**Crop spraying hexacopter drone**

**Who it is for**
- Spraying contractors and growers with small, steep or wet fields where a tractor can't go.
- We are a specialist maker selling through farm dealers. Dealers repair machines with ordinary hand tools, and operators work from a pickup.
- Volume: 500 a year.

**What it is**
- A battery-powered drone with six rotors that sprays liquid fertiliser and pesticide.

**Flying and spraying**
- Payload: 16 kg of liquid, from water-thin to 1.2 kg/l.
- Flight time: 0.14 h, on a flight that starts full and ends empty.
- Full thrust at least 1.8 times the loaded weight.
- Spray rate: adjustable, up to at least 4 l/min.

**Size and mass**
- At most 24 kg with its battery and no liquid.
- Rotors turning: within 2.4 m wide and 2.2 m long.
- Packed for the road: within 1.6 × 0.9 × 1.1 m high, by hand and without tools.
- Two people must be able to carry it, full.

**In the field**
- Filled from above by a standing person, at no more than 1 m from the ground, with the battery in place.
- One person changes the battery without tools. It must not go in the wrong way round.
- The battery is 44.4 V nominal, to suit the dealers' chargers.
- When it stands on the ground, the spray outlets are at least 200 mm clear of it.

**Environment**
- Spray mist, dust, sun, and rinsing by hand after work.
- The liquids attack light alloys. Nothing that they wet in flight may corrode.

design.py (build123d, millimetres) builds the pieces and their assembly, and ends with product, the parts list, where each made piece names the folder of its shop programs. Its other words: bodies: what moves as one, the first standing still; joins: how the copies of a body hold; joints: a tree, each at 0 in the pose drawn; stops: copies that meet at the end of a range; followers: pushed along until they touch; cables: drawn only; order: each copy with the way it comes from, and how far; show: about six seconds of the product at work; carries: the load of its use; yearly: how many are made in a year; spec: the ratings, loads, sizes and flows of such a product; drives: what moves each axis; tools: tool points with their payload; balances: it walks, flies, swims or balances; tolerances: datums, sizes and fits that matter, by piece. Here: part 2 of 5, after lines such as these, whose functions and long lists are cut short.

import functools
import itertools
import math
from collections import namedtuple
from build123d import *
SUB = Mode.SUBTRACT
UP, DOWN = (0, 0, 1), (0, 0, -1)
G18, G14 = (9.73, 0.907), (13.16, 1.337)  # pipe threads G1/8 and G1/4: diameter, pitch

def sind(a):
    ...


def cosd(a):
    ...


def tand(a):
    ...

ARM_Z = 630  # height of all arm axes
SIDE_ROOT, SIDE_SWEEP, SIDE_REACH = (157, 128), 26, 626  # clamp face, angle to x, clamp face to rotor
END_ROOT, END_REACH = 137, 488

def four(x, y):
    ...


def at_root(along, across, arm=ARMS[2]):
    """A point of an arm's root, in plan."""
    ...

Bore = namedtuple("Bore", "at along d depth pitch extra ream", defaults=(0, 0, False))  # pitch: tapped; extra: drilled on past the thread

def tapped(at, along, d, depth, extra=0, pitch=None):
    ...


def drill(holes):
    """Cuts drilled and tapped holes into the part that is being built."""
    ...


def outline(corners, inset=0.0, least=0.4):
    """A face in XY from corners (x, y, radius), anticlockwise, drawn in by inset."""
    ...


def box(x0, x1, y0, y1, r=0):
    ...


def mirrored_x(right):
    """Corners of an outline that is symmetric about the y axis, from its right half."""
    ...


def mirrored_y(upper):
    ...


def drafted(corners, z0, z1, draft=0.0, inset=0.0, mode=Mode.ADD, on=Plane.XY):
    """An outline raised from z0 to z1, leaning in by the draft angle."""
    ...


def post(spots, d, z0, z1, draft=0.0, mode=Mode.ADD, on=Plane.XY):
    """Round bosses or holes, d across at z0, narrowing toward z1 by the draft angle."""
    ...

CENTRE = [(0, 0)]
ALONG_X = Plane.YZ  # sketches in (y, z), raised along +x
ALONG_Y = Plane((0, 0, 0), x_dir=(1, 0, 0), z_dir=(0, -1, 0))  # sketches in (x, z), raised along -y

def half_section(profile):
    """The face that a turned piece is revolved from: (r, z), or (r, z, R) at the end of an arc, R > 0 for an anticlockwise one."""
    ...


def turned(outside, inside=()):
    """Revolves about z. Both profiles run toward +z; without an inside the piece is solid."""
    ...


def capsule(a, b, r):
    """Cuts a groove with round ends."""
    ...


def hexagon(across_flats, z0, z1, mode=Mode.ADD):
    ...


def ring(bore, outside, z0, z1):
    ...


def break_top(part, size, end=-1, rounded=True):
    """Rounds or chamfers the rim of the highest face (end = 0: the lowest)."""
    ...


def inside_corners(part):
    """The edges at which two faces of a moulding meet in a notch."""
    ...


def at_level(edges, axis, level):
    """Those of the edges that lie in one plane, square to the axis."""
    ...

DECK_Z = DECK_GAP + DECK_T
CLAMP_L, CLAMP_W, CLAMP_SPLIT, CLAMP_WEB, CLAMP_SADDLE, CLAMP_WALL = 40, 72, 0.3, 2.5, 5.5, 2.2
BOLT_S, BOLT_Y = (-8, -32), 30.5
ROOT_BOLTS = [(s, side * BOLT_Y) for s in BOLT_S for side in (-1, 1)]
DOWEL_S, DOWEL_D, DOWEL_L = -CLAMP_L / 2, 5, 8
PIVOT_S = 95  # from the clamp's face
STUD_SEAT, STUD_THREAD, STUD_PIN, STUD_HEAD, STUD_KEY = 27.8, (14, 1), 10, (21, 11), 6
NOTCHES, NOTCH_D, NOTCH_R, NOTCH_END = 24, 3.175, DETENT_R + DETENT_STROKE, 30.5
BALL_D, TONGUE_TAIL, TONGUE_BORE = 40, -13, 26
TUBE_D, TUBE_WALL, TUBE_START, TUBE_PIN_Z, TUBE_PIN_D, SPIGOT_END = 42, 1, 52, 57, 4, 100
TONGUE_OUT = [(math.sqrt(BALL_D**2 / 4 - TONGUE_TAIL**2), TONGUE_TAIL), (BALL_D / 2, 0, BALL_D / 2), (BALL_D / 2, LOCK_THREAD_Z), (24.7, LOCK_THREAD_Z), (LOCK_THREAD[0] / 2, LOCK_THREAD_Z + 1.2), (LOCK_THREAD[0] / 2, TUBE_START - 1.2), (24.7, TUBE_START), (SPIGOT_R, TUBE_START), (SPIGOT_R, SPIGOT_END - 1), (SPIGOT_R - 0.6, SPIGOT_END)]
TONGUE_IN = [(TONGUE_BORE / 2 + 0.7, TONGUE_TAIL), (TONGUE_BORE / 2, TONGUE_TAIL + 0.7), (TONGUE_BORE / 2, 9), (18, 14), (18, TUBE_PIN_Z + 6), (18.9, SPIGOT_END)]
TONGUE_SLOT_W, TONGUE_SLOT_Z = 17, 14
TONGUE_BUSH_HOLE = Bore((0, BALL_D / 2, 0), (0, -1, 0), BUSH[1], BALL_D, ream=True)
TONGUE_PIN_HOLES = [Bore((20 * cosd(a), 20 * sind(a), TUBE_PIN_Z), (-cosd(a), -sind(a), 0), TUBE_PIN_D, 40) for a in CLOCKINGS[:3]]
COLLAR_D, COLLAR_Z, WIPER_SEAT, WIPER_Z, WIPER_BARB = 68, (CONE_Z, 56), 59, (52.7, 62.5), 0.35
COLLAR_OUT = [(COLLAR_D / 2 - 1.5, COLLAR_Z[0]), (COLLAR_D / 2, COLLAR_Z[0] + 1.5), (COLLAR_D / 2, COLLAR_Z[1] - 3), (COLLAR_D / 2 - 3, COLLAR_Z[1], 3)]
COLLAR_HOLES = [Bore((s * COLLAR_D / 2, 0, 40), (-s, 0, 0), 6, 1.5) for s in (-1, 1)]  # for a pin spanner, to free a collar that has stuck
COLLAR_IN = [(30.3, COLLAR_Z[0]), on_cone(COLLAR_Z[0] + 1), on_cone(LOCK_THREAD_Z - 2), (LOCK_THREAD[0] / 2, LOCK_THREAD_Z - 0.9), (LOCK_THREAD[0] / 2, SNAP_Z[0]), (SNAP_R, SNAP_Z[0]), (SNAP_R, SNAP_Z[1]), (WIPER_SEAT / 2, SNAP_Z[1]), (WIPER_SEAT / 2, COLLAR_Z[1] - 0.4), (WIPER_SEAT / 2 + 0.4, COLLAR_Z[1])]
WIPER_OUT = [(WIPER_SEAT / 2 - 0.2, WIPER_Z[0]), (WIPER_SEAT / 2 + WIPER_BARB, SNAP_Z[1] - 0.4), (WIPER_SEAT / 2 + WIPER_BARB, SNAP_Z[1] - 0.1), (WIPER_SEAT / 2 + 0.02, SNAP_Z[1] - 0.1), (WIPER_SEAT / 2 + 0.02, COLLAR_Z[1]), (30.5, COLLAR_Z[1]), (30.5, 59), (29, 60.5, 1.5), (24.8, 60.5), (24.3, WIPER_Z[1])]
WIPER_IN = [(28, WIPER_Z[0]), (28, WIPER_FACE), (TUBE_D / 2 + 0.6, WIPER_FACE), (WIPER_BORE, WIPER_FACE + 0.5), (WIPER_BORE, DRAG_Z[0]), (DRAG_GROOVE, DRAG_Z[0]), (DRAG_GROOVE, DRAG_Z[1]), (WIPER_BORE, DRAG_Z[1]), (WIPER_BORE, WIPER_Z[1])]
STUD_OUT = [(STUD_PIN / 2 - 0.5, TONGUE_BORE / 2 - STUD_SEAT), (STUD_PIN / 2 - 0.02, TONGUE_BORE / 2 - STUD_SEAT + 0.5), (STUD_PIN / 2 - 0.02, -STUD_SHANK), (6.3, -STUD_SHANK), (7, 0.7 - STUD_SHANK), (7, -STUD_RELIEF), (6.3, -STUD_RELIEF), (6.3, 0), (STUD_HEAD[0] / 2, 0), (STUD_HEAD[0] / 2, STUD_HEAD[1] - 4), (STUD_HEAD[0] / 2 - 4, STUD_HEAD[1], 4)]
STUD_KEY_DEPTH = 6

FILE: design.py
def make_arm_tongue():
    half = TONGUE_SLOT_W / 2
    with BuildPart() as tongue:
        turned(TONGUE_OUT, TONGUE_IN)
        drafted([(-half, TONGUE_TAIL - 1), (half, TONGUE_TAIL - 1), (half, TONGUE_SLOT_Z + half, half), (-half, TONGUE_SLOT_Z + half, half)], 0, BALL_D, mode=SUB, on=ALONG_X)  # lets the cables round the fold
        drill([TONGUE_BUSH_HOLE, *TONGUE_PIN_HOLES])
    return tongue.part


def make_pivot_stud():
    with BuildPart() as stud:
        turned(STUD_OUT)
        hexagon(STUD_KEY, STUD_HEAD[1] - STUD_KEY_DEPTH, STUD_HEAD[1], SUB)
        post(CENTRE, STUD_KEY, STUD_HEAD[1] - STUD_KEY_DEPTH - 2, STUD_HEAD[1] - STUD_KEY_DEPTH, mode=SUB)
    return stud.part


def collar_notches():
    r = NOTCH_R - NOTCH_D / 2
    return [(r * cosd(a), r * sind(a)) for a in range(0, 360, 360 // NOTCHES)]


def make_lock_collar():
    with BuildPart() as collar:
        turned(COLLAR_OUT, COLLAR_IN)
        post(collar_notches(), NOTCH_D, COLLAR_Z[0], NOTCH_END, mode=SUB)
        drill(COLLAR_HOLES)
    return collar.part


def make_wiper_ring():
    with BuildPart() as wiper:
        turned(WIPER_OUT, WIPER_IN)
    return wiper.part


# ------------------------------------------------------------------ arm tube and motor mount; x runs out along the arm, from the tube's inner end and from the rotor axis
TUBE_PAST, TUBE_PORT_D, LEAD_X = 33, 16, -143  # the tube's end; holes for the hose and for the controller's leads
TUBE_LEAD, TUBE_LEAD_ANGLE = 1.6, 15  # at both ends, so that the collar's O-ring slides on unharmed from either
TUBE_PLUG = (35, TUBE_D - 2 * TUBE_WALL - 0.1, 8)  # bore, outside, length: it backs the tube's end under the outer saddle
MOUNT_TOP, MOUNT_BOTTOM, MOUNT_SPLIT, MOUNT_WALL, MOUNT_DECK = 33, -28, 0.3, 1.8, 2.6
MOUNT_DRAFTS = (2, 8)  # upper, lower
MOUNT_PLAN = mirrored_y([(51, 20, 7), (12, 43, 28), (-31, 43, 9), (-44, 33, 9)])
MOUNT_SCREWS = [(x, side * y) for x, y in ((43, 14.5), (-35, 29)) for side in (-1, 1)]
MOUNT_RIB_X, MOUNT_RIB_W, MOUNT_SLEEVE = 29, 2.6, 50
MOTOR_SCREW_R, MOTOR_PILOT, SKIRT_D, SKIRT_H = 23, 28, 78, 15.5
MOTOR_SCREWS = four(MOTOR_SCREW_R * cosd(45), MOTOR_SCREW_R * sind(45))
# Cooling air comes in through the mount's floor, rises inside the duct and through the stator's hub, is thrown out by the vanes under the bell's top,
# comes down between the teeth, and leaves by the 3 mm gap under the bell's rim
AIR_INLETS, AIR_INLET_D, AIR_R, AIR_D, DUCT_D, DUCT_H = [(x, side * 29) for x in (-19, 1) for side in (-1, 1)], 10, 20.5, 7, 56, 19
AIR_HOLES = [(AIR_R * cosd(a + way), AIR_R * sind(a + way)) for a in range(0, 360, 90) for way in (-15, 15)]
UNION_Z, UNION_NOSE = 43.5, 13.6
ROD_SCREWS, ROD_BOSS_D, ROD_BOSS_H = [(0, -16), (0, 16)], 6, 3  # the root ring seats on these bosses, and squeezes the rubber flange from 3.5
MOUNT_DRAINS, DRAIN_SPOTS, NOSE_DRAIN = 4.5, [(-20, 0), (6, 0)], 6
LOWER_MOUNT_HOLES = [*[tapped((x, y, -MOUNT_SPLIT), DOWN, 4, 10, 3) for x, y in MOUNT_SCREWS], *[tapped((x, y, MOUNT_BOTTOM - ROD_BOSS_H), UP, 3, 9.5, 2) for x, y in ROD_SCREWS]]


def tube_length(reach):
    return reach + TUBE_PAST - PIVOT_S - TUBE_START


def tube_holes(reach):
    rotor, r = tube_length(reach) - TUBE_PAST, TUBE_D / 2
    return [Bore((TUBE_PIN_Z - TUBE_START, 0, r), DOWN, TUBE_PIN_D, TUBE_D), Bore((rotor + LEAD_X, 0, r), DOWN, TUBE_PORT_D, 6), Bore((rotor, 0, -r), UP, TUBE_PORT_D, 6)]


def arm_tube(reach):
    r, tip, end = TUBE_D / 2, TUBE_D / 2 - TUBE_LEAD * tand(TUBE_LEAD_ANGLE), tube_length(reach)
    with BuildPart() as tube:
        with BuildSketch():
            Polygon((0, r - TUBE_WALL), (end, r - TUBE_WALL), (end, tip), (end - TUBE_LEAD, r), (TUBE_LEAD, r), (0, tip), align=None)
        revolve(axis=Axis.X)
        drill(tube_holes(reach))
    return tube.part


def make_tube_plug():
    return ring(*TUBE_PLUG[:2], 0, TUBE_PLUG[2])


def make_side_arm_tube():
    return arm_tube(SIDE_REACH)


def make_end_arm_tube():
    return arm_tube(END_REACH)


def mount_body(way, inset=0.0):
    """One half of the motor mount as a solid (way 1: the upper)."""
    end = MOUNT_TOP - inset * MOUNT_DECK / MOUNT_WALL if way > 0 else MOUNT_BOTTOM + inset
    with BuildPart() as body:
        drafted(MOUNT_PLAN, way * MOUNT_SPLIT, end, MOUNT_DRAFTS[way < 0], inset)
        break_top(body, 1.5 if inset else (1.5, 3)[way < 0], -(way > 0))
    return body.part


def mount_half(way):
    split, end = way * MOUNT_SPLIT, MOUNT_TOP - 1 if way > 0 else MOUNT_BOTTOM + 1
    with BuildPart() as inside:  # screw bosses and the outer saddle
        for x, y in MOUNT_SCREWS:
            out = Vector(x - (30 if x > 0 else -25), y - math.copysign(10 if x > 0 else 22, y)).normalized()
            drafted(box(-4.2, 14, -4.2, 4.2, 4.1), split, end, -1.5, on=Plane((x, y, 0), x_dir=out))
        drafted(box(MOUNT_RIB_X - MOUNT_RIB_W / 2, MOUNT_RIB_X + MOUNT_RIB_W / 2, -50, 50), split, end, -1)
        add(mount_body(way, MOUNT_WALL / 2), mode=Mode.INTERSECT)
    with BuildPart() as sleeve:
        post(CENTRE, TUBE_D + 5, -MOUNT_SLEEVE - 1, -38, on=ALONG_X)
        drafted(box(-MOUNT_SLEEVE, -20, -30, 30), split, way * 30, 3, mode=Mode.INTERSECT)
        add(mount_body(way, MOUNT_WALL / 2), mode=SUB)
    with BuildPart() as half:
        add(mount_body(way))
        add(mount_body(way, MOUNT_WALL), mode=SUB)
        add([inside.part, sleeve.part])
        post(CENTRE, TUBE_D, -MOUNT_SLEEVE - 1, TUBE_PAST + 1, mode=SUB, on=ALONG_X)
        post(DRAIN_SPOTS, MOUNT_DRAINS, -50, 50, mode=SUB, on=ALONG_Y)  # drains in the seam
        post(CENTRE, NOSE_DRAIN, 44, 53, mode=SUB, on=ALONG_X)
    return half.part


def make_upper_mount():
    rim, duct = MOUNT_TOP + SKIRT_H, MOUNT_TOP + DUCT_H
    with BuildPart() as skirt:  # shields the windings under the bell; the duct inside it parts the cool air from the warm
        post(CENTRE, SKIRT_D, MOUNT_TOP - 0.5, rim, 1.5)
        post(CENTRE, SKIRT_D - 4.4, MOUNT_TOP - 0.5, rim, -2, SUB)
        post(CENTRE, DUCT_D + 4.2, MOUNT_TOP - 0.5, duct, 1.5)
        post(CENTRE, DUCT_D, MOUNT_TOP - 0.5, duct, -1.2, SUB)
        for half, low, x0, x1 in ((UNION_NOSE / 2 + 0.2, MOUNT_TOP - 1, -SKIRT_D, -33), (5, UNION_Z - 5, -33, -20)):  # for the union, and for its leads
            drafted([(-half, low), (half, low), (half + 0.6, duct + 1), (-half - 0.6, duct + 1)], x0, x1, mode=SUB, on=ALONG_X)
    with BuildPart() as mount:
        add([mount_half(1), skirt.part])
        post(MOUNT_SCREWS, 5.5, MOUNT_SPLIT, MOUNT_TOP, 0.8, SUB)
        post(MOTOR_SCREWS, 4.5, MOUNT_TOP - MOUNT_DECK - 1, MOUNT_TOP, mode=SUB)
        post(AIR_HOLES, AIR_D, MOUNT_TOP - MOUNT_DECK - 1, MOUNT_TOP, 2, SUB)
        post(CENTRE, MOTOR_PILOT + 0.3, MOUNT_TOP - MOUNT_DECK - 1, MOUNT_TOP, -2, SUB)
    return mount.part


def lower_mount_casting():
    with BuildPart() as mount:
        add(mount_half(-1))
        post(CENTRE, TUBE_PORT_D - 0.1, MOUNT_BOTTOM + 1, -17.5, 1.5)  # stands in the tube's port and levels the motor
        post(CENTRE, 11, MOUNT_BOTTOM, -17.5, -2, SUB)
        post(ROD_SCREWS, 7.6, MOUNT_BOTTOM + 1, -17.3, 2)
        post(ROD_SCREWS, ROD_BOSS_D, MOUNT_BOTTOM - ROD_BOSS_H, MOUNT_BOTTOM + 0.5, -2)
        post(AIR_INLETS, AIR_INLET_D, MOUNT_BOTTOM, MOUNT_BOTTOM + MOUNT_WALL + 0.1, -3, SUB)
        post(MOUNT_SCREWS, 2.6, -14.5, MOUNT_BOTTOM, -3, SUB)  # cores out the bosses
    return mount.part


def make_lower_mount():
    with BuildPart() as mount:
        add(lower_mount_casting())
        drill(LOWER_MOUNT_HOLES)
    return mount.part


# ------------------------------------------------------------------ motor; z from the top of the mount
BEARING, BEARING_Z = (12, 24, 6), (8, 50)  # 6901, and where each one starts
BASE_D, BASE_T, TOWER_D, STATOR_Z, STATOR_D = 55, 6, 30, (25, 45), 70
TOWER_TOP = BEARING_Z[1] + BEARING[2]
BASE_OUT = [(MOTOR_PILOT / 2 - 0.4, -2), (MOTOR_PILOT / 2, -1.6), (MOTOR_PILOT / 2, 0), (BASE_D / 2, 0), (BASE_D / 2, BASE_T - 0.5), (BASE_D / 2 - 0.5, BASE_T), (16.5, BASE_T), (16.5, STATOR_Z[0]), (TOWER_D / 2 - 0.02, STATOR_Z[0]), (TOWER_D / 2 - 0.02, TOWER_TOP - 0.5), (TOWER_D / 2 - 0.5, TOWER_TOP)]
SEAT_R = BEARING[1] / 2 - 0.009  # N7: tight up to 85 C, and set in retaining compound
BASE_IN = [(12.6, -2), (12.2, -1.6), (12.2, BEARING_Z[0] - 0.4), (SEAT_R, BEARING_Z[0]), (SEAT_R, BEARING_Z[0] + BEARING[2]), (11, BEARING_Z[0] + BEARING[2]), (11, BEARING_Z[1]), (SEAT_R, BEARING_Z[1]), (SEAT_R, TOWER_TOP - 0.4), (12.4, TOWER_TOP)]
BASE_HOLES = [tapped((x, y, 0), UP, 4, BASE_T) for x, y in MOTOR_SCREWS]
BASE_VENTS = [Bore((x, y, 0), UP, AIR_D, BASE_T) for x, y in AIR_HOLES]
BELL_D, BELL_Z, BELL_TOP_T, MAGNET_RING = 82, (18.5, 65), 5, (71, 79, 24, 46)  # ring: bore, outside, from, to
BELL_UNDER = BELL_Z[1] - BELL_TOP_T
BELL_OUT = [(BELL_D / 2 - 0.4, BELL_Z[0]), (BELL_D / 2, BELL_Z[0] + 0.4), (BELL_D / 2, BELL_Z[1] - 7), (BELL_D / 2 - 0.5, BELL_Z[1] - 6.5), (BELL_D / 2 - 0.5, BELL_Z[1] - 1.5), (BELL_D / 2 - 2, BELL_Z[1])]
VANES, VANE_T, VANE_R, VANE_Z, VANE_POCKET = 12, 2, 28.5, 53.5, (24.5, 38.9, BELL_Z[1] - 2.2)  # pocket: from and to radius, floor
BELL_IN = [(39.9, BELL_Z[0]), (39.52, BELL_Z[0] + 0.6), (39.52, MAGNET_RING[3]), (39, MAGNET_RING[3]), (39, VANE_Z), (VANE_R, VANE_Z), (VANE_R, BELL_UNDER), (6.4, BELL_UNDER), (6, BELL_UNDER + 0.4), (6, BELL_Z[1])]
HUB_SCREWS = [(0, -21), (0, 21)]
BELL_HOLES = [tapped((x, y, BELL_Z[1]), DOWN, 4, BELL_TOP_T) for x, y in HUB_SCREWS]
WAVE_SPRING = (12.2, 15.6, 1)  # on the upper inner ring, which slides on the shaft; it preloads both bearings, and the lower one takes the thrust
SHAFT_Z, SHAFT_COLLAR, SHAFT_SHOULDER = (BEARING_Z[0], BELL_Z[1] + 4), 15.6, TOWER_TOP + WAVE_SPRING[2]
SHAFT_OUT = [(5.5, SHAFT_Z[0]), (5.995, SHAFT_Z[0] + 0.5), (5.995, SHAFT_SHOULDER), (SHAFT_COLLAR / 2, SHAFT_SHOULDER), (SHAFT_COLLAR / 2, BELL_UNDER), (6.015, BELL_UNDER), (6.015, BELL_Z[1] - 0.5), (5.98, BELL_Z[1]), (5.98, SHAFT_Z[1] - 0.5), (5.5, SHAFT_Z[1])]
SHAFT_HOLES = [tapped((0, 0, SHAFT_Z[0]), UP, 5, 12, 3), tapped((0, 0, SHAFT_Z[1]), DOWN, 5, 14, 3)]


def make_motor_base():
    with BuildPart() as base:
        turned(BASE_OUT, BASE_IN)
        drill([*BASE_HOLES, *BASE_VENTS])
    return base.part


def vane_pocket():
    """The room between two vanes, about +x."""
    a, (near, far, _) = 180 / VANES, VANE_POCKET
    outer = far * cosd(a / 2)
    return mirrored_y([(outer, outer * tand(a) - VANE_T / 2 / cosd(a), 5), (near, near * tand(a) - VANE_T / 2 / cosd(a), 5)])


def make_motor_bell():
    with BuildPart() as bell:
        turned(BELL_OUT, BELL_IN)
        for k in range(VANES):
            drafted(vane_pocket(), VANE_Z, VANE_POCKET[2], mode=SUB, on=Plane.XY.rotated((0, 0, 360 * k / VANES)))
        drill(BELL_HOLES)
    return bell.part


def make_motor_shaft():
    with BuildPart() as shaft:
        turned(SHAFT_OUT)
        drill(SHAFT_HOLES)
    return shaft.part


# ------------------------------------------------------------------ propeller, 28 x 9.2 inch; z from the top of the bell
BLADE_PIVOT, PROP_D, PROP_PITCH = 20, 711, 234
ROOT_R, ROOT_T, ROOT_BOSS, BLADE_WASHER, BRIDGE_T = 12, 8.5, 16, (6.4, 16, 1.6), 3.42  # ROOT_T: over the bosses
BLADE_BUSH = (6, 8, 8)  # steel; it spreads a blade's pull, 2.2 kN at full speed, over the eye
SHIM, DISC, DISC_ROOM = (6.1, 13, 0.2), (6.2, 12.5, 0.35), 1.15  # two disc springs in series, 1.6 high when free, press each blade between its PTFE washers with 130 N
ROOT_WEB, ROOT_HEEL = 5.8, 11.6  # the heel is flat for the gate
HUB_BAR, HUB_W, HUB_EAR, HUB_POST = 13.5, 24, 3, 7.5  # height and width of the bar, thickness of the ears, half length of the post
SHOULDER, SHOULDER_SEAT = (6, 20), 3.5  # of a blade's screw; it fits a seat in the hub and a reamed hole in the bridge, so it works in double shear
BLADE_STACK = ROOT_T + 2 * BLADE_WASHER[2]
HUB_TOP = HUB_BAR + BLADE_STACK + SHIM[2] + DISC_ROOM
HUB_L = BLADE_PIVOT + HUB_W / 2
HUB_BAR_PLAN = box(-HUB_L, HUB_L, -HUB_W / 2, HUB_W / 2, HUB_W / 2)
HUB_PLAN = mirrored_x([(6.5, -27.5, 6.5), (6.5, -HUB_W / 2, 5), (HUB_L, -HUB_W / 2, HUB_W / 2), (HUB_L, HUB_W / 2, HUB_W / 2), (6.5, HUB_W / 2, 5), (6.5, 27.5, 6.5)])
HUB_PILOT = Bore((0, 0, 0), UP, 12, 4.5)
HUB_HOLES = [*[tapped((x, 0, HUB_BAR - SHOULDER_SEAT), DOWN, 5, HUB_BAR - SHOULDER_SEAT) for x in (-BLADE_PIVOT, BLADE_PIVOT)], Bore((0, 0, HUB_TOP), DOWN, 5.5, HUB_TOP), *[Bore((x, y, HUB_EAR), DOWN, 4.5, HUB_EAR) for x, y in HUB_SCREWS]]
HUB_SEATS = [Bore((x, 0, HUB_BAR), DOWN, SHOULDER[0], SHOULDER_SEAT) for x in (-BLADE_PIVOT, BLADE_PIVOT)]
BRIDGE_HOLES = [Bore((x, 0, BRIDGE_T), DOWN, SHOULDER[0], BRIDGE_T, ream=True) for x in (-BLADE_PIVOT, BLADE_PIVOT)]
BLADE_TIP = PROP_D / 2 - BLADE_PIVOT
# from the pivot: leading edge, trailing edge, thickness, height of the edges, share of the true pitch angle
BLADE_ROWS = [(10, 11.5, -11.5, 5.4, 4, 0), (22, 12, -12.5, 5.4, 3, 0.1), (40, 18, -21, 5, 1.8, 0.5), (60, 26, -31, 4.6, 1.2, 0.88), (82, 28, -33, 4.4, 1, 1), (135, 25, -29, 4.2, 0.9, 1), (205, 20.5, -23.5, 3.5, 0.9, 1), (275, 16, -18, 2.8, 0.8, 1), (BLADE_TIP, 12, -13.5, 2.1, 0.8, 1)]
BLADE_SECTIONS, CAMBER = 25, 0.06  # camber as a share of the chord; with the pitch, it sets the rotor's thrust


def make_propeller_hub():
    with BuildPart() as hub:
        drafted(HUB_PLAN, 0, HUB_EAR)
        drafted(HUB_BAR_PLAN, HUB_EAR, HUB_BAR)
        drafted(box(-HUB_POST, HUB_POST, -HUB_W / 2, HUB_W / 2), HUB_BAR, HUB_TOP)
        drill([HUB_PILOT, *HUB_HOLES, *HUB_SEATS])
    return hub.part


def propeller_bridge_blank():
    with BuildPart() as bridge:
        drafted(HUB_BAR_PLAN, 0, BRIDGE_T, inset=-1)
        post(CENTRE, 5.5, 0, BRIDGE_T, mode=SUB)
    return bridge.part


def make_propeller_bridge():
    with BuildPart() as bridge:
        add(propeller_bridge_blank())
        drill(BRIDGE_HOLES)
    return bridge.part


def blade_row(x):
    """The blade's sizes at x, on smooth curves through its rows that never overshoot them."""
    rows = BLADE_ROWS
    rates = [[(v - u) / (b[0] - a[0]) for u, v in zip(a, b)] for a, b in zip(rows, rows[1:])]
    slopes = [rates[0], *([2 * p * q / (p + q) if p * q > 0 else 0 for p, q in zip(a, b)] for a, b in zip(rates, rates[1:])), rates[-1]]
    k = min(sum(row[0] <= x for row in rows[1:]), len(rows) - 2)
    h = rows[k + 1][0] - rows[k][0]
    t = (x - rows[k][0]) / h
    return [(1 + 2 * t) * (1 - t) ** 2 * a + t * (1 - t) ** 2 * h * p + t * t * (3 - 2 * t) * b + t * t * (t - 1) * h * q for a, b, p, q in zip(rows[k], rows[k + 1], slopes[k], slopes[k + 1])]


def blade_sections(hand):
    """For each station, points from the leading to the trailing edge: (x, y, height of the camber line, half thickness)."""
    for k in range(BLADE_SECTIONS):
        x, lead, trail, thick, edge, share = blade_row(BLADE_ROWS[0][0] + (BLADE_TIP - BLADE_ROWS[0][0]) * k / (BLADE_SECTIONS - 1))
        slope, points = share * PROP_PITCH / (2 * math.pi * (x + BLADE_PIVOT)), []
        for u in (0, 0.06, 0.18, 0.35, 0.55, 0.78, 1):
            y, belly = lead + (trail - lead) * u, math.sin(math.pi * u**0.62)
            points.append((x, hand * y, y * slope + share * CAMBER * (lead - trail) * 4 * u * (1 - u), (edge + (thick - edge) * belly) / 2))
        yield points


def blade(hand):
    """hand 1 turns anticlockwise seen from above."""
    sections = []
    for points in blade_sections(hand):
        upper, lower = ([Vector(x, y, z + side * half) for x, y, z, half in points] for side in (1, -1))
        curves = [Edge.make_spline(side, parameters=list(range(len(side)))) for side in (upper, lower[::-1])]
        sections.append(Face(Wire([curves[0], Edge.make_line(upper[-1], lower[-1]), curves[1], Edge.make_line(lower[0], upper[0])])))
    with BuildPart() as part:
        loft(sections)
        for way in (-1, 1):
            drafted([(-ROOT_HEEL, -ROOT_R, 10.7), (14, -ROOT_R, 1), (14, ROOT_R, 1), (-ROOT_HEEL, ROOT_R, 10.7)], 0, way * ROOT_WEB / 2, 1)
            post(CENTRE, ROOT_BOSS, 0, way * ROOT_T / 2, 2)
        post(CENTRE, BLADE_BUSH[1] - 0.08, -ROOT_T / 2, ROOT_T / 2, mode=SUB)
    return part.part


def make_blade_ccw():
    return blade(1)


def make_blade_cw():
    return blade(-1)


# ------------------------------------------------------------------ motor controller on the arm; x from the rotor axis, z from the arm's axis
ESC_X, ESC_W, ESC_Z, ESC_WALL, ESC_CAP_X = (-171, -80), 17, (25, 62), 2, -155
ESC_END_WALL, ESC_CAP_TOP, ESC_CAP_SCREW = 5, 57, -163
BAND_X, BAND_W, BAND_T, BAND_DRAFT, BAND_SCREW, EAR_T = -122, 28, 3, 3, 26, 2.5
BAND_SCREWS = [(BAND_X, -BAND_SCREW), (BAND_X, BAND_SCREW)]
ESC_PLAN = box(*ESC_X, -ESC_W, ESC_W, 8)
EAR_PLAN = box(BAND_X - 11, BAND_X + 11, -BAND_SCREW - 6, BAND_SCREW + 6, 5.5)
UNION_THREAD = (16, 1)
ESC_HOLES = [tapped((ESC_X[1], 0, UNION_Z), (-1, 0, 0), UNION_THREAD[0], 8, pitch=UNION_THREAD[1])]
BAND_TOP = ESC_Z[0] - EAR_T - 0.4
END_CAP_HALF = [(-159, 3.8), (-167.5, 3.8), (-167.5, 10), (-164, 14), (ESC_CAP_X - 0.2, 14), (ESC_CAP_X - 0.2, 16), (-165, 16), (ESC_X[0] + 0.5, 9.5)]
END_CAP_SECTION = mirrored_y(END_CAP_HALF)
END_CAP_HOLES = [tapped((ESC_CAP_SCREW, 0, ESC_CAP_TOP), DOWN, 4, 8, 3)]
UNION_HEX, UNION_BORE = 20, 12  # three phase leads pass it with their sleeved bullet plugs
UNION_OUT = [(7.3, -6.5), (8, -5.8), (8, -1.6), (7.3, -1.6), (7.3, 0), (9.9, 0), (11.6, 0.9), (11.6, 5.1), (9.9, 6), (8, 6), (8, 9), (9.9, 9), (11.6, 9.9), (11.6, 18.1), (9.9, 19), (8, 19), (8, 22), (9.2, 22), (9.9, 22.7), (9.9, 36.5), (8.9, 37.5), (UNION_NOSE / 2, 37.5), (UNION_NOSE / 2, 43.5)]


def controller_body(inset=0.0):
    with BuildPart() as body:
        plan = box(ESC_X[0], ESC_X[1] - inset * (ESC_END_WALL / ESC_WALL - 1), -ESC_W, ESC_W, 8)
        drafted(plan, ESC_Z[0], ESC_Z[1] - inset, 1.5, inset)
        break_top(body, 6 - inset if not inset else 4.5 - inset / 2)
    return body.part


def controller_shell_casting():
    with BuildPart() as room:
        add(controller_body(ESC_WALL))
        drafted(box(ESC_CAP_X - 3, 0, -30, 30), ESC_Z[0], ESC_Z[1], 3, mode=Mode.INTERSECT)
    with BuildPart() as shell:
        add(controller_body())
        drafted(EAR_PLAN, ESC_Z[0], ESC_Z[0] + EAR_T, 3)
        drafted(box(-140, -96, -5, 5, 4), ESC_Z[1] - 0.5, ESC_Z[1] + 0.8, 20)
        add(room.part, mode=SUB)
        drafted(box(-200, ESC_CAP_X + 1.7, -30, 30), ESC_Z[0], ESC_CAP_TOP, 3, mode=SUB)  # open for the end cap
        post(BAND_SCREWS, 4, ESC_Z[0], ESC_Z[0] + EAR_T, mode=SUB)
        post([(ESC_CAP_SCREW, 0)], 4.5, ESC_Z[1], ESC_CAP_TOP, -2, SUB)
    return shell.part


def make_controller_shell():
    with BuildPart() as shell:
        add(controller_shell_casting())
        drill(ESC_HOLES)
    return shell.part


def make_controller_saddle():
    top, under = ESC_Z[0], ESC_Z[0] - EAR_T
    with BuildPart() as saddle:
        drafted(ESC_PLAN, top, 11, 2, -1)
        drafted(EAR_PLAN, top, under, 2)
        for x0, x1 in ((ESC_X[0] - 1, BAND_X + 1), (BAND_X - 1, ESC_X[1] + 1)):
            drafted(box(x0, x1, -ESC_W - 1, ESC_W + 1, 6), under, 11, -1, 2.6, SUB)
        post(CENTRE, TUBE_D, -200, 0, mode=SUB, on=ALONG_X)
        post([(LEAD_X, 0)], TUBE_PORT_D - 0.2, under + 0.5, 17.5, 1)  # stands in the tube's port
        fillet(at_level(inside_corners(saddle.part), Axis.Z, under), EAR_T / 2)  # in the pockets and under the ears
        post([(LEAD_X, 0)], 13, top, 17.5, 1, SUB)
        post(BAND_SCREWS, 4, under, top, mode=SUB)
    return saddle.part


def make_controller_band():
    r, flare = TUBE_D / 2, BAND_TOP * tand(1)
    with BuildPart() as band:
        drafted([(-r - BAND_T + flare, -r - BAND_T, r + BAND_T - 0.1), (r + BAND_T - flare, -r - BAND_T, r + BAND_T - 0.1), (r + BAND_T + flare, BAND_TOP), (-r - BAND_T - flare, BAND_TOP)], BAND_X - 20, BAND_X + 20, on=ALONG_X)
        drafted(box(BAND_X - BAND_W / 2, BAND_X + BAND_W / 2, -40, 40), BAND_TOP, -30, BAND_DRAFT, mode=Mode.INTERSECT)
        post(BAND_SCREWS, 8.4, BAND_TOP, BAND_TOP - 14.5, 1.5)
        drafted([(-r, 0), (r, 0), (r + flare, BAND_TOP), (-r - flare, BAND_TOP)], BAND_X - 20, BAND_X + 20, mode=SUB, on=ALONG_X)
        post(CENTRE, TUBE_D, BAND_X - 20, BAND_X + 20, mode=SUB, on=ALONG_X)
        post(BAND_SCREWS, 2.9, BAND_TOP, BAND_TOP - 12.5, 0.5, SUB)
    return band.part


def make_controller_end_cap():
    with BuildPart() as cap:
        drafted(END_CAP_SECTION, ESC_Z[0], ESC_CAP_TOP)
        drill(END_CAP_HOLES)
    return cap.part


def make_lead_union():
    with BuildPart() as union:
        turned(UNION_OUT, [(UNION_BORE / 2, UNION_OUT[0][1]), (UNION_BORE / 2, UNION_OUT[-1][1])])
        hexagon(UNION_HEX, -10, 50, Mode.INTERSECT)
    return union.part


# ------------------------------------------------------------------ drop nozzle; z from the arm's axis
ROD_D, ROD_WALL, ROD_Z, HOSE_D = 15, 1, (-52, -250), 6
ROD_FLANGE, ROOT_RING = MOUNT_BOTTOM - 3.5, (24.6, 42, 1.9)  # the root is rubber: the nozzle sways on it at 4 Hz, far below the rotor's 43 to 80, and gives way to a knock
ROD_ROOT_OUT = [(9.2, -95), (9.8, -63), (11.3, -62), (12, ROD_FLANGE), (20.95, ROD_FLANGE), (21, MOUNT_BOTTOM)]
ROD_ROOT_IN = [(ROD_D / 2 + 0.05, -95), (ROD_D / 2 + 0.05, ROD_Z[0]), (6.5, ROD_Z[0]), (7.8, MOUNT_BOTTOM)]
ROD_INLET = tapped((2.3, 0, ROD_Z[1]), DOWN, 5, 6.5, 1.5)  # the hose runs down inside the rod, which stays dry, to a barb here
VALVE_Z, VALVE_SEAT, VALVE_SEAT_D, NOZZLE_END, CAP_THREAD = -275, 8, 13, -325, (18, 1.5)
NOZZLE_OUT = [(11.5, NOZZLE_END), (12, NOZZLE_END + 0.5), (12, -298), (13, -298), (13, -294), (9.5, -292), (9.5, -256), (13, -252.5), (13, -235), (10, -232, 3)]
NOZZLE_IN = [(ROD_D / 2 + 0.05, ROD_Z[1]), (ROD_D / 2 + 0.05, -232)]
NOZZLE_PORT, NOZZLE_GLAND = tapped((0, 0, NOZZLE_END), UP, G14[0], 11, 28, G14[1]), Bore((0, 0, NOZZLE_END), UP, 16, 1.2)  # the gland takes an O-ring 13 x 1.5
VALVE_PORT, VALVE_NOSE = tapped((VALVE_SEAT, 0, VALVE_Z), (-1, 0, 0), 8, 6, 1.5, 1), Bore((VALVE_SEAT, 0, VALVE_Z), (-1, 0, 0), 4.5, 14)
NOZZLE_FLOOR = NOZZLE_END + NOZZLE_PORT.depth + NOZZLE_PORT.extra
VALVE_WAYS = [Bore(ROD_INLET.at, DOWN, 3.5, ROD_Z[1] - VALVE_Z - 1.5), Bore((-3.8, 0, NOZZLE_FLOOR), UP, 4, VALVE_Z - NOZZLE_FLOOR)]  # in round the valve's nose, out behind it
ADAPTER_END = -350
ADAPTER_OUT = [(8, ADAPTER_END), (9, ADAPTER_END + 1), (9, -339.3), (8, -339.3), (8, -337), (12, -337), (13, -336), (13, -326), (12, NOZZLE_END), (5.6, NOZZLE_END), (5.6, NOZZLE_END + 2), (G14[0] / 2, NOZZLE_END + 2), (G14[0] / 2, NOZZLE_END + 8), (5.6, NOZZLE_END + 9)]
ADAPTER_BORE = 7
TIP_SEAT = ADAPTER_END - 7
NOZZLE_CAP_OUT = [(9, -371), (13, -367, 4), (13.5, -358), (17.5, -352), (17.5, -346), (11.5, -339.5, 7)]
NOZZLE_CAP_IN = [(6.3, -371), (6.3, TIP_SEAT), (CAP_THREAD[0] / 2, TIP_SEAT), (CAP_THREAD[0] / 2, -339.5)]


def make_rod_root():
    with BuildPart() as root:
        turned(ROD_ROOT_OUT, ROD_ROOT_IN)
        post(ROD_SCREWS, ROD_BOSS_D + 0.3, ROD_FLANGE, MOUNT_BOTTOM, mode=SUB)
    return root.part


def make_root_ring():
    with BuildPart() as plate:
        add(ring(*ROOT_RING[:2], 0, ROOT_RING[2]))
        post(ROD_SCREWS, 3.4, 0, ROOT_RING[2], mode=SUB)
    return plate.part


def make_drop_rod():
    with BuildPart() as rod:
        post(CENTRE, ROD_D, *ROD_Z)
        post(CENTRE, ROD_D - 2 * ROD_WALL, *ROD_Z, mode=SUB)
    return rod.part


def make_nozzle_body():
    with BuildPart() as body:
        turned(NOZZLE_OUT)
        post(CENTRE, 2 * NOZZLE_IN[0][0], ROD_Z[1], NOZZLE_OUT[-1][1], mode=SUB)
        post([(0, VALVE_Z)], VALVE_SEAT_D, VALVE_SEAT, 20, mode=SUB, on=ALONG_X)
        drill([NOZZLE_PORT, NOZZLE_GLAND, VALVE_PORT, VALVE_NOSE, ROD_INLET, *VALVE_WAYS])
    return body.part


def make_nozzle_adapter():
    with BuildPart() as adapter:
        turned(ADAPTER_OUT, [(ADAPTER_BORE / 2, ADAPTER_END), (ADAPTER_BORE / 2, ADAPTER_OUT[-1][1])])
    return adapter.part


def make_nozzle_cap():
    with BuildPart() as cap:
        turned(NOZZLE_CAP_OUT, NOZZLE_CAP_IN)
    return cap.part


# ------------------------------------------------------------------ undercarriage; x runs out along the arm from the middle of its clamp, z from the bottom deck's underside
LEG_D, LEG_WALL, LEG_LEAN, LEG_BEND_R, KNEE_Z, SKID_Z = 25, 1.2, 15, 100, 250, 16.5
LEG_DROP = ARM_Z - DECK_Z - KNEE_Z
LEG_OUT, LEG_TOP = LEG_DROP * tand(LEG_LEAN), 9  # the foot's offset; where the tube starts, along its axis
LEG_FOOT = SKID_Z + LEG_D / 2 - ARM_Z + DECK_Z
LEG_AXIS = Plane((0, 0, 0), x_dir=(cosd(LEG_LEAN), 0, sind(LEG_LEAN)), z_dir=(sind(LEG_LEAN), 0, -cosd(LEG_LEAN)))  # z runs down the upper leg
LEG_FLANGE_T, LEG_BOSS_D, LEG_BOSS_L, LEG_SCREW, LEG_PAD = 5, 32, 62, 52, 17.7
FAIRING_Z, FAIRING_D, FAIRING_WALL, FAIRING_HOLES = (19, 344), (48, 29), 1.8, (LEG_SCREW, 128, 204)
SKID_X, TEE_Y = at_root(DOWEL_S + LEG_OUT, 0)
SKID_L, SKID_WALL, TEE_D, TEE_L, TEE_H, TEE_SPLIT, TEE_SEAT, TEE_SCREW_Z = 500, 1, 31, 29, 47, 0.3, 16, 34


def on_leg(across, down):
    return tuple(LEG_AXIS.from_local_coords((0, -across, down)))


LEG_SOCKET_BORE = Bore(on_leg(0, LEG_BOSS_L), tuple(-LEG_AXIS.z_dir), LEG_D + 0.1, LEG_BOSS_L - LEG_TOP)
LEG_SOCKET_HOLES = [*[Bore((s - DOWEL_S, y, 0), DOWN, 5.5, LEG_FLANGE_T) for s, y in ROOT_BOLTS], Bore(on_leg(17, LEG_SCREW), (0, -1, 0), 5.5, 8), tapped(on_leg(-LEG_PAD - 0.5, LEG_SCREW), (0, 1, 0), 5, 8)]
LEG_TOP_HOLE = Bore(on_leg(LEG_D / 2, LEG_SCREW), (0, -1, 0), 5.2, LEG_D)
FAIRING_BORES = [Bore((0, -FAIRING_D[0] / 2, z), (0, 1, 0), 9, 14) for z in FAIRING_HOLES]
SKID_HOLES = [Bore((-LEG_D / 2, y, 0), (1, 0, 0), 4.2, LEG_D) for y in (-TEE_Y, TEE_Y)]


def leg_foot_holes():
    """The tee's screw lies along x; a leg is drilled for a left or a right sweep."""
    z = LEG_FOOT + TEE_SCREW_Z - LEG_D / 2
    return [Bore((LEG_OUT - LEG_D / 2 * cosd(a), -LEG_D / 2 * sind(a), z), (cosd(a), sind(a), 0), 4.2, LEG_D) for a in (-SIDE_SWEEP, SIDE_SWEEP)]

def leg_socket_casting():
    plan, shift = box(-19, 18, -CLAMP_W / 2, CLAMP_W / 2, 4), LEG_FLANGE_T * tand(LEG_LEAN)
    with BuildPart() as socket:
        post(CENTRE, LEG_BOSS_D, LEG_BOSS_L, -5, -0.7, on=LEG_AXIS)
        drafted(box(-4.5, 4.5, 0, LEG_PAD, 1.5), LEG_SCREW + 6, -5, -0.5, on=LEG_AXIS)  # gives the cross screw its thread
        for a in (-45, 45):  # ribs that centre the fairing
            drafted(box(-20.9, 20.9, -1, 1), 40, -8, -1.6, on=Plane(LEG_AXIS.location * Rot(0, 0, a)))
        split(bisect_by=Plane.XY, keep=Keep.BOTTOM)
        loft([outline(plan), Pos(shift, 0, -LEG_FLANGE_T) * outline(plan, 0.25)], ruled=True)
        post(CENTRE, LEG_D - 0.6, LEG_BOSS_L, LEG_TOP, 1, SUB, LEG_AXIS)
        post(CENTRE, 22.4, LEG_TOP, -6, 1, SUB, LEG_AXIS)
    return socket.part


def make_leg_socket():
    with BuildPart() as socket:
        add(leg_socket_casting())
        drill([LEG_SOCKET_BORE, *LEG_SOCKET_HOLES])
    return socket.part


def make_leg():
    with BuildPart() as leg:
        with BuildLine() as path:
            FilletPolyline(on_leg(0, LEG_TOP), (LEG_OUT, 0, -LEG_DROP), (LEG_OUT, 0, LEG_FOOT), radius=LEG_BEND_R)
        with BuildSketch(LEG_AXIS.offset(LEG_TOP)):
            Circle(LEG_D / 2)
            Circle(LEG_D / 2 - LEG_WALL, mode=SUB)
        sweep(path=path.wire())
        drill([LEG_TOP_HOLE, *leg_foot_holes()])
    return leg.part


def leg_fairing_moulding():
    """Along its own z, down the leg."""
    (top, end), (big, small), snug = FAIRING_Z, (d / 2 for d in FAIRING_D), LEG_D / 2 + 0.05
    with BuildPart() as fairing:
        turned([(big, top), (small, end)], [(big - FAIRING_WALL, top), (snug + 0.3, end - 12), (snug, end)])
    return fairing.part


def make_leg_fairing():
    with BuildPart() as fairing:
        add(leg_fairing_moulding())
        drill(FAIRING_BORES)
    return fairing.part


def make_skid():
    with BuildPart() as skid:
        post(CENTRE, LEG_D, -SKID_L / 2, SKID_L / 2, on=ALONG_Y)
        post(CENTRE, LEG_D - 2 * SKID_WALL, -SKID_L / 2, SKID_L / 2, mode=SUB, on=ALONG_Y)
        drill(SKID_HOLES)
    return skid.part


def tee_body(d):
    with BuildPart() as body:
        post(CENTRE, d, -TEE_L - 1, TEE_L + 1, on=ALONG_Y)
        post(CENTRE, d - 0.2 * (d > LEG_D), 0 if d > LEG_D else 6, TEE_H + 1)
    return body.part


def make_tee_half():
    spots = [(0, 0), (0, TEE_SCREW_Z)]
    with BuildPart() as tee:
        add(tee_body(TEE_D))
        drafted([(-TEE_L + 3, 5), (TEE_L - 3, 5), (TEE_L - 3, 17, 4), (17, 31, 4), (-17, 31, 4), (3 - TEE_L, 17, 4)], TEE_SPLIT, TEE_SPLIT + 3, 2, on=ALONG_X)  # webs
        post(spots, 11, TEE_SEAT, 10, -8, on=ALONG_X)
        drafted(box(-TEE_L, TEE_L, -30, TEE_H), TEE_SPLIT, 20, 2, mode=Mode.INTERSECT, on=ALONG_X)
        post(spots, 4.5, 0, TEE_SEAT, mode=SUB, on=ALONG_X)
        post(CENTRE, LEG_D, -TEE_L - 1, TEE_L + 1, mode=SUB, on=ALONG_Y)
        post(CENTRE, LEG_D, 0, TEE_H + 1, mode=SUB)  # opens fully into the skid's seat; the leg stands on the skid
    return tee.part


FOOT_GRIP, FOOT_NOSE = 34, 17
FOOT_OUT = [(14.5, -FOOT_GRIP), (16, 1.5 - FOOT_GRIP), (16, -13), (15.4, -12), (SKID_Z, -10), (SKID_Z, FOOT_NOSE - SKID_Z), (0, FOOT_NOSE, SKID_Z)]


def make_foot():
    grip = LEG_D / 2 - 0.3
    with BuildPart() as foot:
        revolve(half_section([*FOOT_OUT, (0, 11), (10, 0, -11), (grip, 0), (grip, -FOOT_GRIP)]), Axis.Z)
    return foot.part


# ------------------------------------------------------------------ tanks; the right one, from the middle of its floor
TANK_X, TANK_Z, TANK_WALL, TANK_R = 164.5, 405, 2.5, 7
TANK_HALF, WELL_OUT, WELL_Y = 61.5, 42, 71  # half the tower's width; outer face and half length of the well, which hangs in the bay
TANK_FRONT, TANK_REAR, SHOULDER_Z, RIDGE_Z = -105, 100, (269, 457), 494
TANK_PLAN = [(-49, TANK_FRONT, 10), (TANK_HALF, TANK_FRONT, 13), (TANK_HALF, TANK_REAR, 13), (-TANK_HALF, TANK_REAR, 13), (-TANK_HALF, -83, 9), (-49, -88, 4)]
SHELVES = [[(-80, -130), (80, -130), (80, -55), (0, -55, 28), (-20, -21, 8), (-38, -21, 6), (-40, -38, 9), (-80, -38)], box(-80, 80, 40, 130)]  # they leave the ridge and the neck standing
NECK_TILT, NECK_AT, FILLER_D = 32, (24, -8, 503), 68
NECK = Plane(NECK_AT, x_dir=(cosd(NECK_TILT), 0, -sind(NECK_TILT)), z_dir=(sind(NECK_TILT), 0, cosd(NECK_TILT)))
MARK_X, MARK_W, MARK_H, MARK_DEPTH = 13.5, 20, 10, 3  # the level marks sit in blind pockets: the wall behind them is whole
MARKS = [*[(TANK_FRONT, z) for z in range(293, 404, 22)], *[(-WELL_Y, z) for z in range(36, 106, 22)]]  # y and z; the highest stands at 6.7 litres
STRAP_SPAN, STRAP_END, STRAP_R, STRAP_DEPTH, DIMPLE_Z = 18, (-66, 78), 3, 2, 443  # the grooves end here, from the front and from the rear
DIMPLE_R, DIMPLE_DEPTH, SIDE_DIMPLES, TOP_DIMPLE = 6, 1.2, [(-30, 432), (60, 432), (-60, 290)], (-8, -47)
OUTLET, SENSOR, PORT_D, PORT_H = (22, 12), (-38, 0), 19, 8
TANK_BOSSES, TANK_BOSS_H = [(24, -50), (24, 50)], 15  # blind; two screws hold a tank in its cradle, and it lifts out with its fittings
TANK_BOSS_HOLE = tapped((0, 0, 0), UP, 6, 10.5, 1.5)
FILLER_THREAD, NECK_H, TANK_CAP_D, TANK_CAP_H, VENT_D, VENT_T = (80, 2), 17, 95, 17, 72, 3


def creases(part):
    """The edges at which two faces meet at an angle."""
    sides = {}
    for face in part.faces():
        for edge in face.edges():
            sides.setdefault(edge, []).append(face.normal_at(edge @ 0.5))
    return [edge for edge, normals in sides.items() if normals[0].get_angle(normals[-1]) > 5]


def mark_plan():
    return box(-MARK_W / 2, MARK_W / 2, -MARK_H / 2, MARK_H / 2, MARK_H / 2 - 0.2)


def on_neck(x):
    return x, NECK_AT[2] - (x - NECK_AT[0]) * tand(NECK_TILT)


@functools.cache
def tank_body(inset=0.0):
    """With an inset, the room inside the wall."""
    within, top = outline(TANK_PLAN, inset + 0.1), SHOULDER_Z[1]
    with BuildPart() as tank:
        drafted([(-80, 0), (80, 0), on_neck(80), (*on_neck(-18), 10), (-36, RIDGE_Z, 9), (-80, RIDGE_Z)], -120, 120, inset=inset, on=ALONG_Y)
        drafted(TANK_PLAN, 0, 550, inset=inset, mode=Mode.INTERSECT)
        for plan in SHELVES:
            with BuildPart(mode=SUB) as shelf:
                drafted(plan, top - inset, 550, inset=-inset)
                break_top(shelf, 5 + inset, 0)
        for way in (1, -1):
            fillet([e for e in creases(tank.part) for x, y, _ in [e @ 0.5] if y * way > 0 and within.is_inside((x, y, 0))], TANK_R + 0.5 - inset)
        with BuildPart(mode=SUB) as round_the_well:
            drafted(mirrored_y([(WELL_OUT + 60, 140), (-80, 140), (-80, WELL_Y), (WELL_OUT, WELL_Y, TANK_R)]), -30, SHOULDER_Z[0] + inset, inset=-inset)
            break_top(round_the_well, 3 + inset)
        for low, high in ((inset + 1, SHOULDER_Z[0] + 10), (top - 20, 550)):
            fillet([e for e in creases(tank.part) if low < (e @ 0.5).Z < high], TANK_R - inset)
        break_top(tank, TANK_R - 0.5 - inset, 0)
        lift = STRAP_R - STRAP_DEPTH
        for x, (face, end) in itertools.product((MARK_X - STRAP_SPAN, MARK_X + STRAP_SPAN), zip((TANK_FRONT - 10, TANK_REAR + 10), STRAP_END)):
            capsule((x, face, top + lift), (x, end, top + lift), STRAP_R + inset)
        capsule((MARK_X - STRAP_SPAN / 2, TANK_FRONT - lift, DIMPLE_Z), (MARK_X + STRAP_SPAN / 2, TANK_FRONT - lift, DIMPLE_Z), STRAP_R + inset)
        lift = DIMPLE_R - DIMPLE_DEPTH
        with Locations(*[(TANK_HALF + lift, y, z) for y, z in SIDE_DIMPLES], *[(MARK_X + s * STRAP_SPAN, TANK_FRONT - lift, DIMPLE_Z) for s in (-1, 1)], (*TOP_DIMPLE, top + lift)):
            Sphere(DIMPLE_R + inset, rotation=(45, 45, 0), mode=SUB)
        for y, z in MARKS:
            with BuildPart(mode=Mode.PRIVATE) as pocket:
                drafted(mark_plan(), -1, MARK_DEPTH + inset, 2, -inset)
                break_top(pocket, 0.8 + inset)
            add(Plane((MARK_X, y, z), x_dir=(1, 0, 0), z_dir=(0, 1, 0)) * pocket.part, mode=SUB)
    return tank.part


TANK_PORTS = [Bore((x, y, 0), UP, PORT_D, TANK_WALL + 1) for x, y in (OUTLET, SENSOR, *TANK_BOSSES)]


@functools.cache
def make_right_tank():
    with BuildPart() as tank:
        add(tank_body())
        add(tank_body(TANK_WALL), mode=SUB)
        post(CENTRE, FILLER_D, 1, -TANK_WALL - 0.5, mode=SUB, on=NECK)
        drill(TANK_PORTS)
    return tank.part


def make_left_tank():
    with BuildPart() as tank:
        add(mirror(make_right_tank(), Plane.YZ, mode=Mode.PRIVATE))
    return tank.part


NECK_OUT = [(FILLER_D / 2 - 0.6, -3), (FILLER_D / 2 - 0.1, -2.5), (FILLER_D / 2 - 0.1, 0), (42, 0), (42, 2), (38.6, 2), (38.6, 5.5), (40, 6.7), (40, NECK_H - 1.2), (38.7, NECK_H)]
NECK_IN = [(31, -3), (31, 2), (33.5, 2), (33.5, NECK_H)]
CAP_GASKET = (67, 80.4, 2)  # tight in the relief of the cap's thread
CAP_ROOF = NECK_H + CAP_GASKET[2] - 0.3
CAP_RIM, CAP_GRIPS = CAP_ROOF + 3 - TANK_CAP_H - 1, 12
CAP_TOP = CAP_ROOF + 2.5
CAP_RELIEF = 3
PORT_OUT = [(12.5, -PORT_H), (13, 0.5 - PORT_H), (13, 0), (PORT_D / 2 - 0.05, 0), (PORT_D / 2 - 0.05, TANK_WALL - 0.5), (PORT_D / 2 - 0.5, TANK_WALL)]  # flush with the floor, so the tank drains


def make_filler_neck():
    with BuildPart() as neck:
        turned(NECK_OUT, NECK_IN)
    return neck.part


def tank_cap_moulding():
    r, core = TANK_CAP_D / 2, FILLER_THREAD[0] / 2 - 1.7
    with BuildPart() as cap:
        turned([(r, CAP_RIM), (r - 0.03, CAP_RIM + 2.5), (43.4, CAP_RIM + 2.5), (43.2, CAP_ROOF - 0.5), (41.5, CAP_TOP), (39, CAP_TOP + 2.5)], [(core, CAP_RIM), (core - 0.2, CAP_ROOF), (2, CAP_ROOF), (2, CAP_TOP), (VENT_D / 2, CAP_TOP), (VENT_D / 2, CAP_TOP + 2.5)])
        for a in range(0, 360, 360 // CAP_GRIPS):
            drafted(box(41, r - 0.4, -1.5, 1.5), CAP_RIM + 2, CAP_TOP - 1, 2, on=Plane.XY.rotated((0, 0, a)))
    return cap.part


def make_tank_cap():
    with BuildPart() as cap:
        add(tank_cap_moulding())
        post(CENTRE, FILLER_THREAD[0], CAP_RIM, CAP_ROOF, mode=SUB)
    return cap.part


def make_vent_disc():
    with BuildPart() as disc:
        post(CENTRE, VENT_D - 0.2, 0, VENT_T)
        post(CENTRE, 13, 0, VENT_T, mode=SUB)
    return disc.part


def make_cap_gasket():
    return ring(*CAP_GASKET[:2], 0, CAP_GASKET[2])


def make_tank_boss():
    with BuildPart() as boss:
        post(CENTRE, PORT_D, 0, TANK_BOSS_H)
        drill([TANK_BOSS_HOLE])
    return boss.part


def make_tank_port():
    with BuildPart() as port:
        turned(PORT_OUT, [(G14[0] / 2, PORT_OUT[0][1]), (G14[0] / 2, PORT_OUT[-1][1])])
    return port.part


# ------------------------------------------------------------------ what carries the tanks and the pump; from the middle of the right tank's floor
HANGER_AT = at_root(BOLT_S[0], -BOLT_Y)
HANGER_X, HANGER_Y, HANGER_HEX = HANGER_AT[0] - TANK_X, HANGER_AT[1], 9
CRADLE_T, CRADLE_H, CRADLE_EAR, CRADLE_ROOT = 3, 22, 1, 1  # CRADLE_ROOT: the radius at the roots of ears and gussets
HANGER_L = ARM_Z - DECK_Z - LEG_FLANGE_T - TANK_Z - CRADLE_EAR
HANGER_HOLES = [tapped((0, 0, 0), UP, 5, 14, 3), tapped((0, 0, HANGER_L), DOWN, 5, 14, 3)]
HANGER_SCREWS = [(HANGER_X, -HANGER_Y), (HANGER_X, HANGER_Y)]
STIRRUP_T, STIRRUP_BEND, STIRRUP_X, STIRRUP_Y, STIRRUP_FLOOR, STIRRUP_END = 2.28, 2.4, (-21, 13), 79, -60, 107
CARRIER_Y, CARRIER_L, CARRIER_W, CARRIER_ROOF, GALLERY_Z, DRAIN_TILT = OUTLET[1], 175, 14, 4, -20, 25
CARRIER_Z = TANK_Z + STIRRUP_FLOOR
CARRIER_SCREW_X, PUMP_X, PUMP_SCREW_Y = (HANGER_X - 9, HANGER_X + 7), -12, (-42, 46)
HOUSING_WALL, HOUSING_DROP, HOUSING_EAR = 2.2, -66, 3
HOUSING_TOP = -CRADLE_T - STIRRUP_T
HOUSING_PLAN = box(-54, WELL_OUT, -87, 87, 16)
CRADLE_PLAN = box(-TANK_HALF, WELL_OUT, -WELL_Y, WELL_Y, TANK_R)


def make_hanger():
    with BuildPart() as hanger:
        hexagon(HANGER_HEX, 0, HANGER_L)
        drill(HANGER_HOLES)
    return hanger.part


def make_cradle():
    with BuildPart() as cradle:
        drafted(CRADLE_PLAN, -CRADLE_T, CRADLE_H, 1, -3.7)
        drafted(box(HANGER_X - 15, HANGER_X + 15, -HANGER_Y - 10, HANGER_Y + 10, 8), -CRADLE_T, CRADLE_EAR, 2)
        with BuildPart() as gussets:
            for x in (HANGER_X - 10, HANGER_X + 10):
                drafted(box(x - 1.3, x + 1.3, -HANGER_Y - 7, HANGER_Y + 7), 0, CRADLE_H - 1, 1)
            drafted(mirrored_x([(HANGER_Y + 6, 0), (HANGER_Y + 6, 2), (WELL_Y + 2, CRADLE_H - 2)]), -40, 40, mode=Mode.INTERSECT, on=ALONG_X)
        fillet([e for e in inside_corners(cradle.part) if e.length > CRADLE_T], CRADLE_ROOT)
        with BuildPart(mode=SUB) as well:
            drafted(CRADLE_PLAN, 0, CRADLE_H, -1, -0.4)
            break_top(well, CRADLE_T / 2, 0)
        post(HANGER_SCREWS, 5.5, CRADLE_EAR, -CRADLE_T, -1, SUB)
        for x, y in (OUTLET, SENSOR):  # the ports pass through freely; the slot serves left and right
            drafted(box(x - 14, x + 14, -y - 14, y + 14, 14), -CRADLE_T, 0, mode=SUB)
        post(TANK_BOSSES, 6.6, -CRADLE_T, 0, mode=SUB)
    return cradle.part


def make_stirrup():
    t, small, big, top = STIRRUP_T, STIRRUP_BEND, STIRRUP_BEND + STIRRUP_T, -CRADLE_T
    outer = [(STIRRUP_Y, STIRRUP_FLOOR, big), (STIRRUP_Y, top - t, small), (STIRRUP_END, top - t), (STIRRUP_END, top), (STIRRUP_Y - t, top, big), (STIRRUP_Y - t, STIRRUP_FLOOR + t, small)]
    with BuildPart() as stirrup:
        drafted(mirrored_x(outer), *STIRRUP_X, on=ALONG_X)
        post(HANGER_SCREWS, 6, top - t, top, mode=SUB)
        post(stirrup_floor_holes(), 4.5, STIRRUP_FLOOR, STIRRUP_FLOOR + t, mode=SUB)
    return stirrup.part


def stirrup_floor_holes():
    """For the carrier, on both sides so that one stirrup serves left and right, and for the pump."""
    return [*[(x, side * CARRIER_Y) for x in CARRIER_SCREW_X for side in (-1, 1)], *[(PUMP_X, y) for y in PUMP_SCREW_Y]]


def make_pump_housing():
    with BuildPart() as housing:
        drafted(HOUSING_PLAN, HOUSING_TOP, HOUSING_DROP, 3)
        drafted(box(HANGER_X - 13, HANGER_X + 13, -HANGER_Y - 9, HANGER_Y + 9, 8), HOUSING_TOP, HOUSING_TOP - HOUSING_EAR, 2)
        drafted(HOUSING_PLAN, HOUSING_TOP, HOUSING_DROP, 3, HOUSING_WALL, SUB)
        drafted([(-70, -80), (70, -80), (48, -26, 18), (-48, -26, 18)], -70, 70, mode=SUB, on=ALONG_X)  # arches leave a lobe at each corner
        drafted([(-31, -80), (17, -80), (7, -50, 12), (-21, -50, 12)], -100, 100, mode=SUB, on=ALONG_Y)
        post(HANGER_SCREWS, 5.5, HOUSING_TOP, HOUSING_TOP - HOUSING_EAR, mode=SUB)
    return housing.part


# Sections in (y, z), from the middle of the carrier's top. The carrier is a dry channel; the liquid touches only the PP blocks in it and on it
DRAIN_WAY = (0, -sind(DRAIN_TILT), -cosd(DRAIN_TILT))
DRAIN_SEAT, DRAIN_X, STRAINER_X = 11.5, (-27, 23), -96
FACET_Z = GALLERY_Z - DRAIN_SEAT / cosd(DRAIN_TILT)
CARRIER_WALL, CARRIER_FRONT, CARRIER_REAR, CARRIER_EDGE = 1.8, -25, -13, 0.5  # CARRIER_EDGE: the radius on the extrusion's outside corners
CARRIER_SECTION = [
    *[(y, z, CARRIER_EDGE) for y, z in ((-CARRIER_W, 0), (-CARRIER_W, CARRIER_FRONT), (CARRIER_WALL - CARRIER_W, CARRIER_FRONT))],
    (CARRIER_WALL - CARRIER_W, -CARRIER_ROOF), (CARRIER_W - CARRIER_WALL, -CARRIER_ROOF),
    *[(y, z, CARRIER_EDGE) for y, z in ((CARRIER_W - CARRIER_WALL, CARRIER_REAR), (CARRIER_W, CARRIER_REAR), (CARRIER_W, 0))],
]
GALLERY_X, GALLERY_W = (-112, 39), 12  # the suction block
GALLERY_SECTION = [(-GALLERY_W, -CARRIER_ROOF), (-GALLERY_W, FACET_Z + GALLERY_W * tand(DRAIN_TILT)), (3, FACET_Z - 3 * tand(DRAIN_TILT)), (GALLERY_W, GALLERY_Z - 4), (GALLERY_W, -CARRIER_ROOF)]
MANIFOLD_X, MANIFOLD_AXIS, MANIFOLD_PORT_X, MANIFOLD_FOOT, MANIFOLD_SCREWS = (-68, 4), (-5, 12), (-53, -39, -25, -11), 4, [(-63, 8), (-1, 8)]
MANIFOLD_SECTION = [(-14, 0), (14, 0), (14, MANIFOLD_FOOT), (4, MANIFOLD_FOOT), (4, 21), (-14, 21)]


def on_facet(x, out=0.0):
    return (x, DRAIN_WAY[1] * (DRAIN_SEAT + out), GALLERY_Z + DRAIN_WAY[2] * (DRAIN_SEAT + out))


CARRIER_HOLES = [*[tapped((side * (TANK_X + x), 0, 0), DOWN, 4, CARRIER_ROOF) for x in CARRIER_SCREW_X for side in (-1, 1)], *[Bore((x, y, 0), DOWN, 4, CARRIER_ROOF) for x, y in MANIFOLD_SCREWS]]
GALLERY_HOLES = [
    *[tapped((x, 0, GALLERY_Z), (way, 0, 0), G18[0], 8, (GALLERY_X[1] - GALLERY_X[0]) / 2 - 7, G18[1]) for x, way in zip(GALLERY_X, (1, -1))],
    *[tapped(on_facet(x), tuple(-v for v in DRAIN_WAY), G18[0], 8.5, 3, G18[1]) for x in (*DRAIN_X, STRAINER_X)],
    *[Bore((x, y, -CARRIER_ROOF), DOWN, 2.8, 13) for x, y in MANIFOLD_SCREWS],
]
MANIFOLD_HOLES = [
    tapped((MANIFOLD_X[1], *MANIFOLD_AXIS), (-1, 0, 0), G18[0], 8, 54, G18[1]),
    *[tapped((x, 4, MANIFOLD_AXIS[1]), (0, -1, 0), 6, 7, 2) for x in MANIFOLD_PORT_X],
    *[Bore((x, y, MANIFOLD_FOOT), DOWN, 4, MANIFOLD_FOOT) for x, y in MANIFOLD_SCREWS],
]
DRAIN_OUT = [(5.3, 0), (6, 0.7), (6, 58), (7.5, 58), (7.5, 77), (6.5, 78)]
DRAIN_BORE, DRAIN_THREAD, DRAIN_THREAD_L = 8, (12, 1), 12
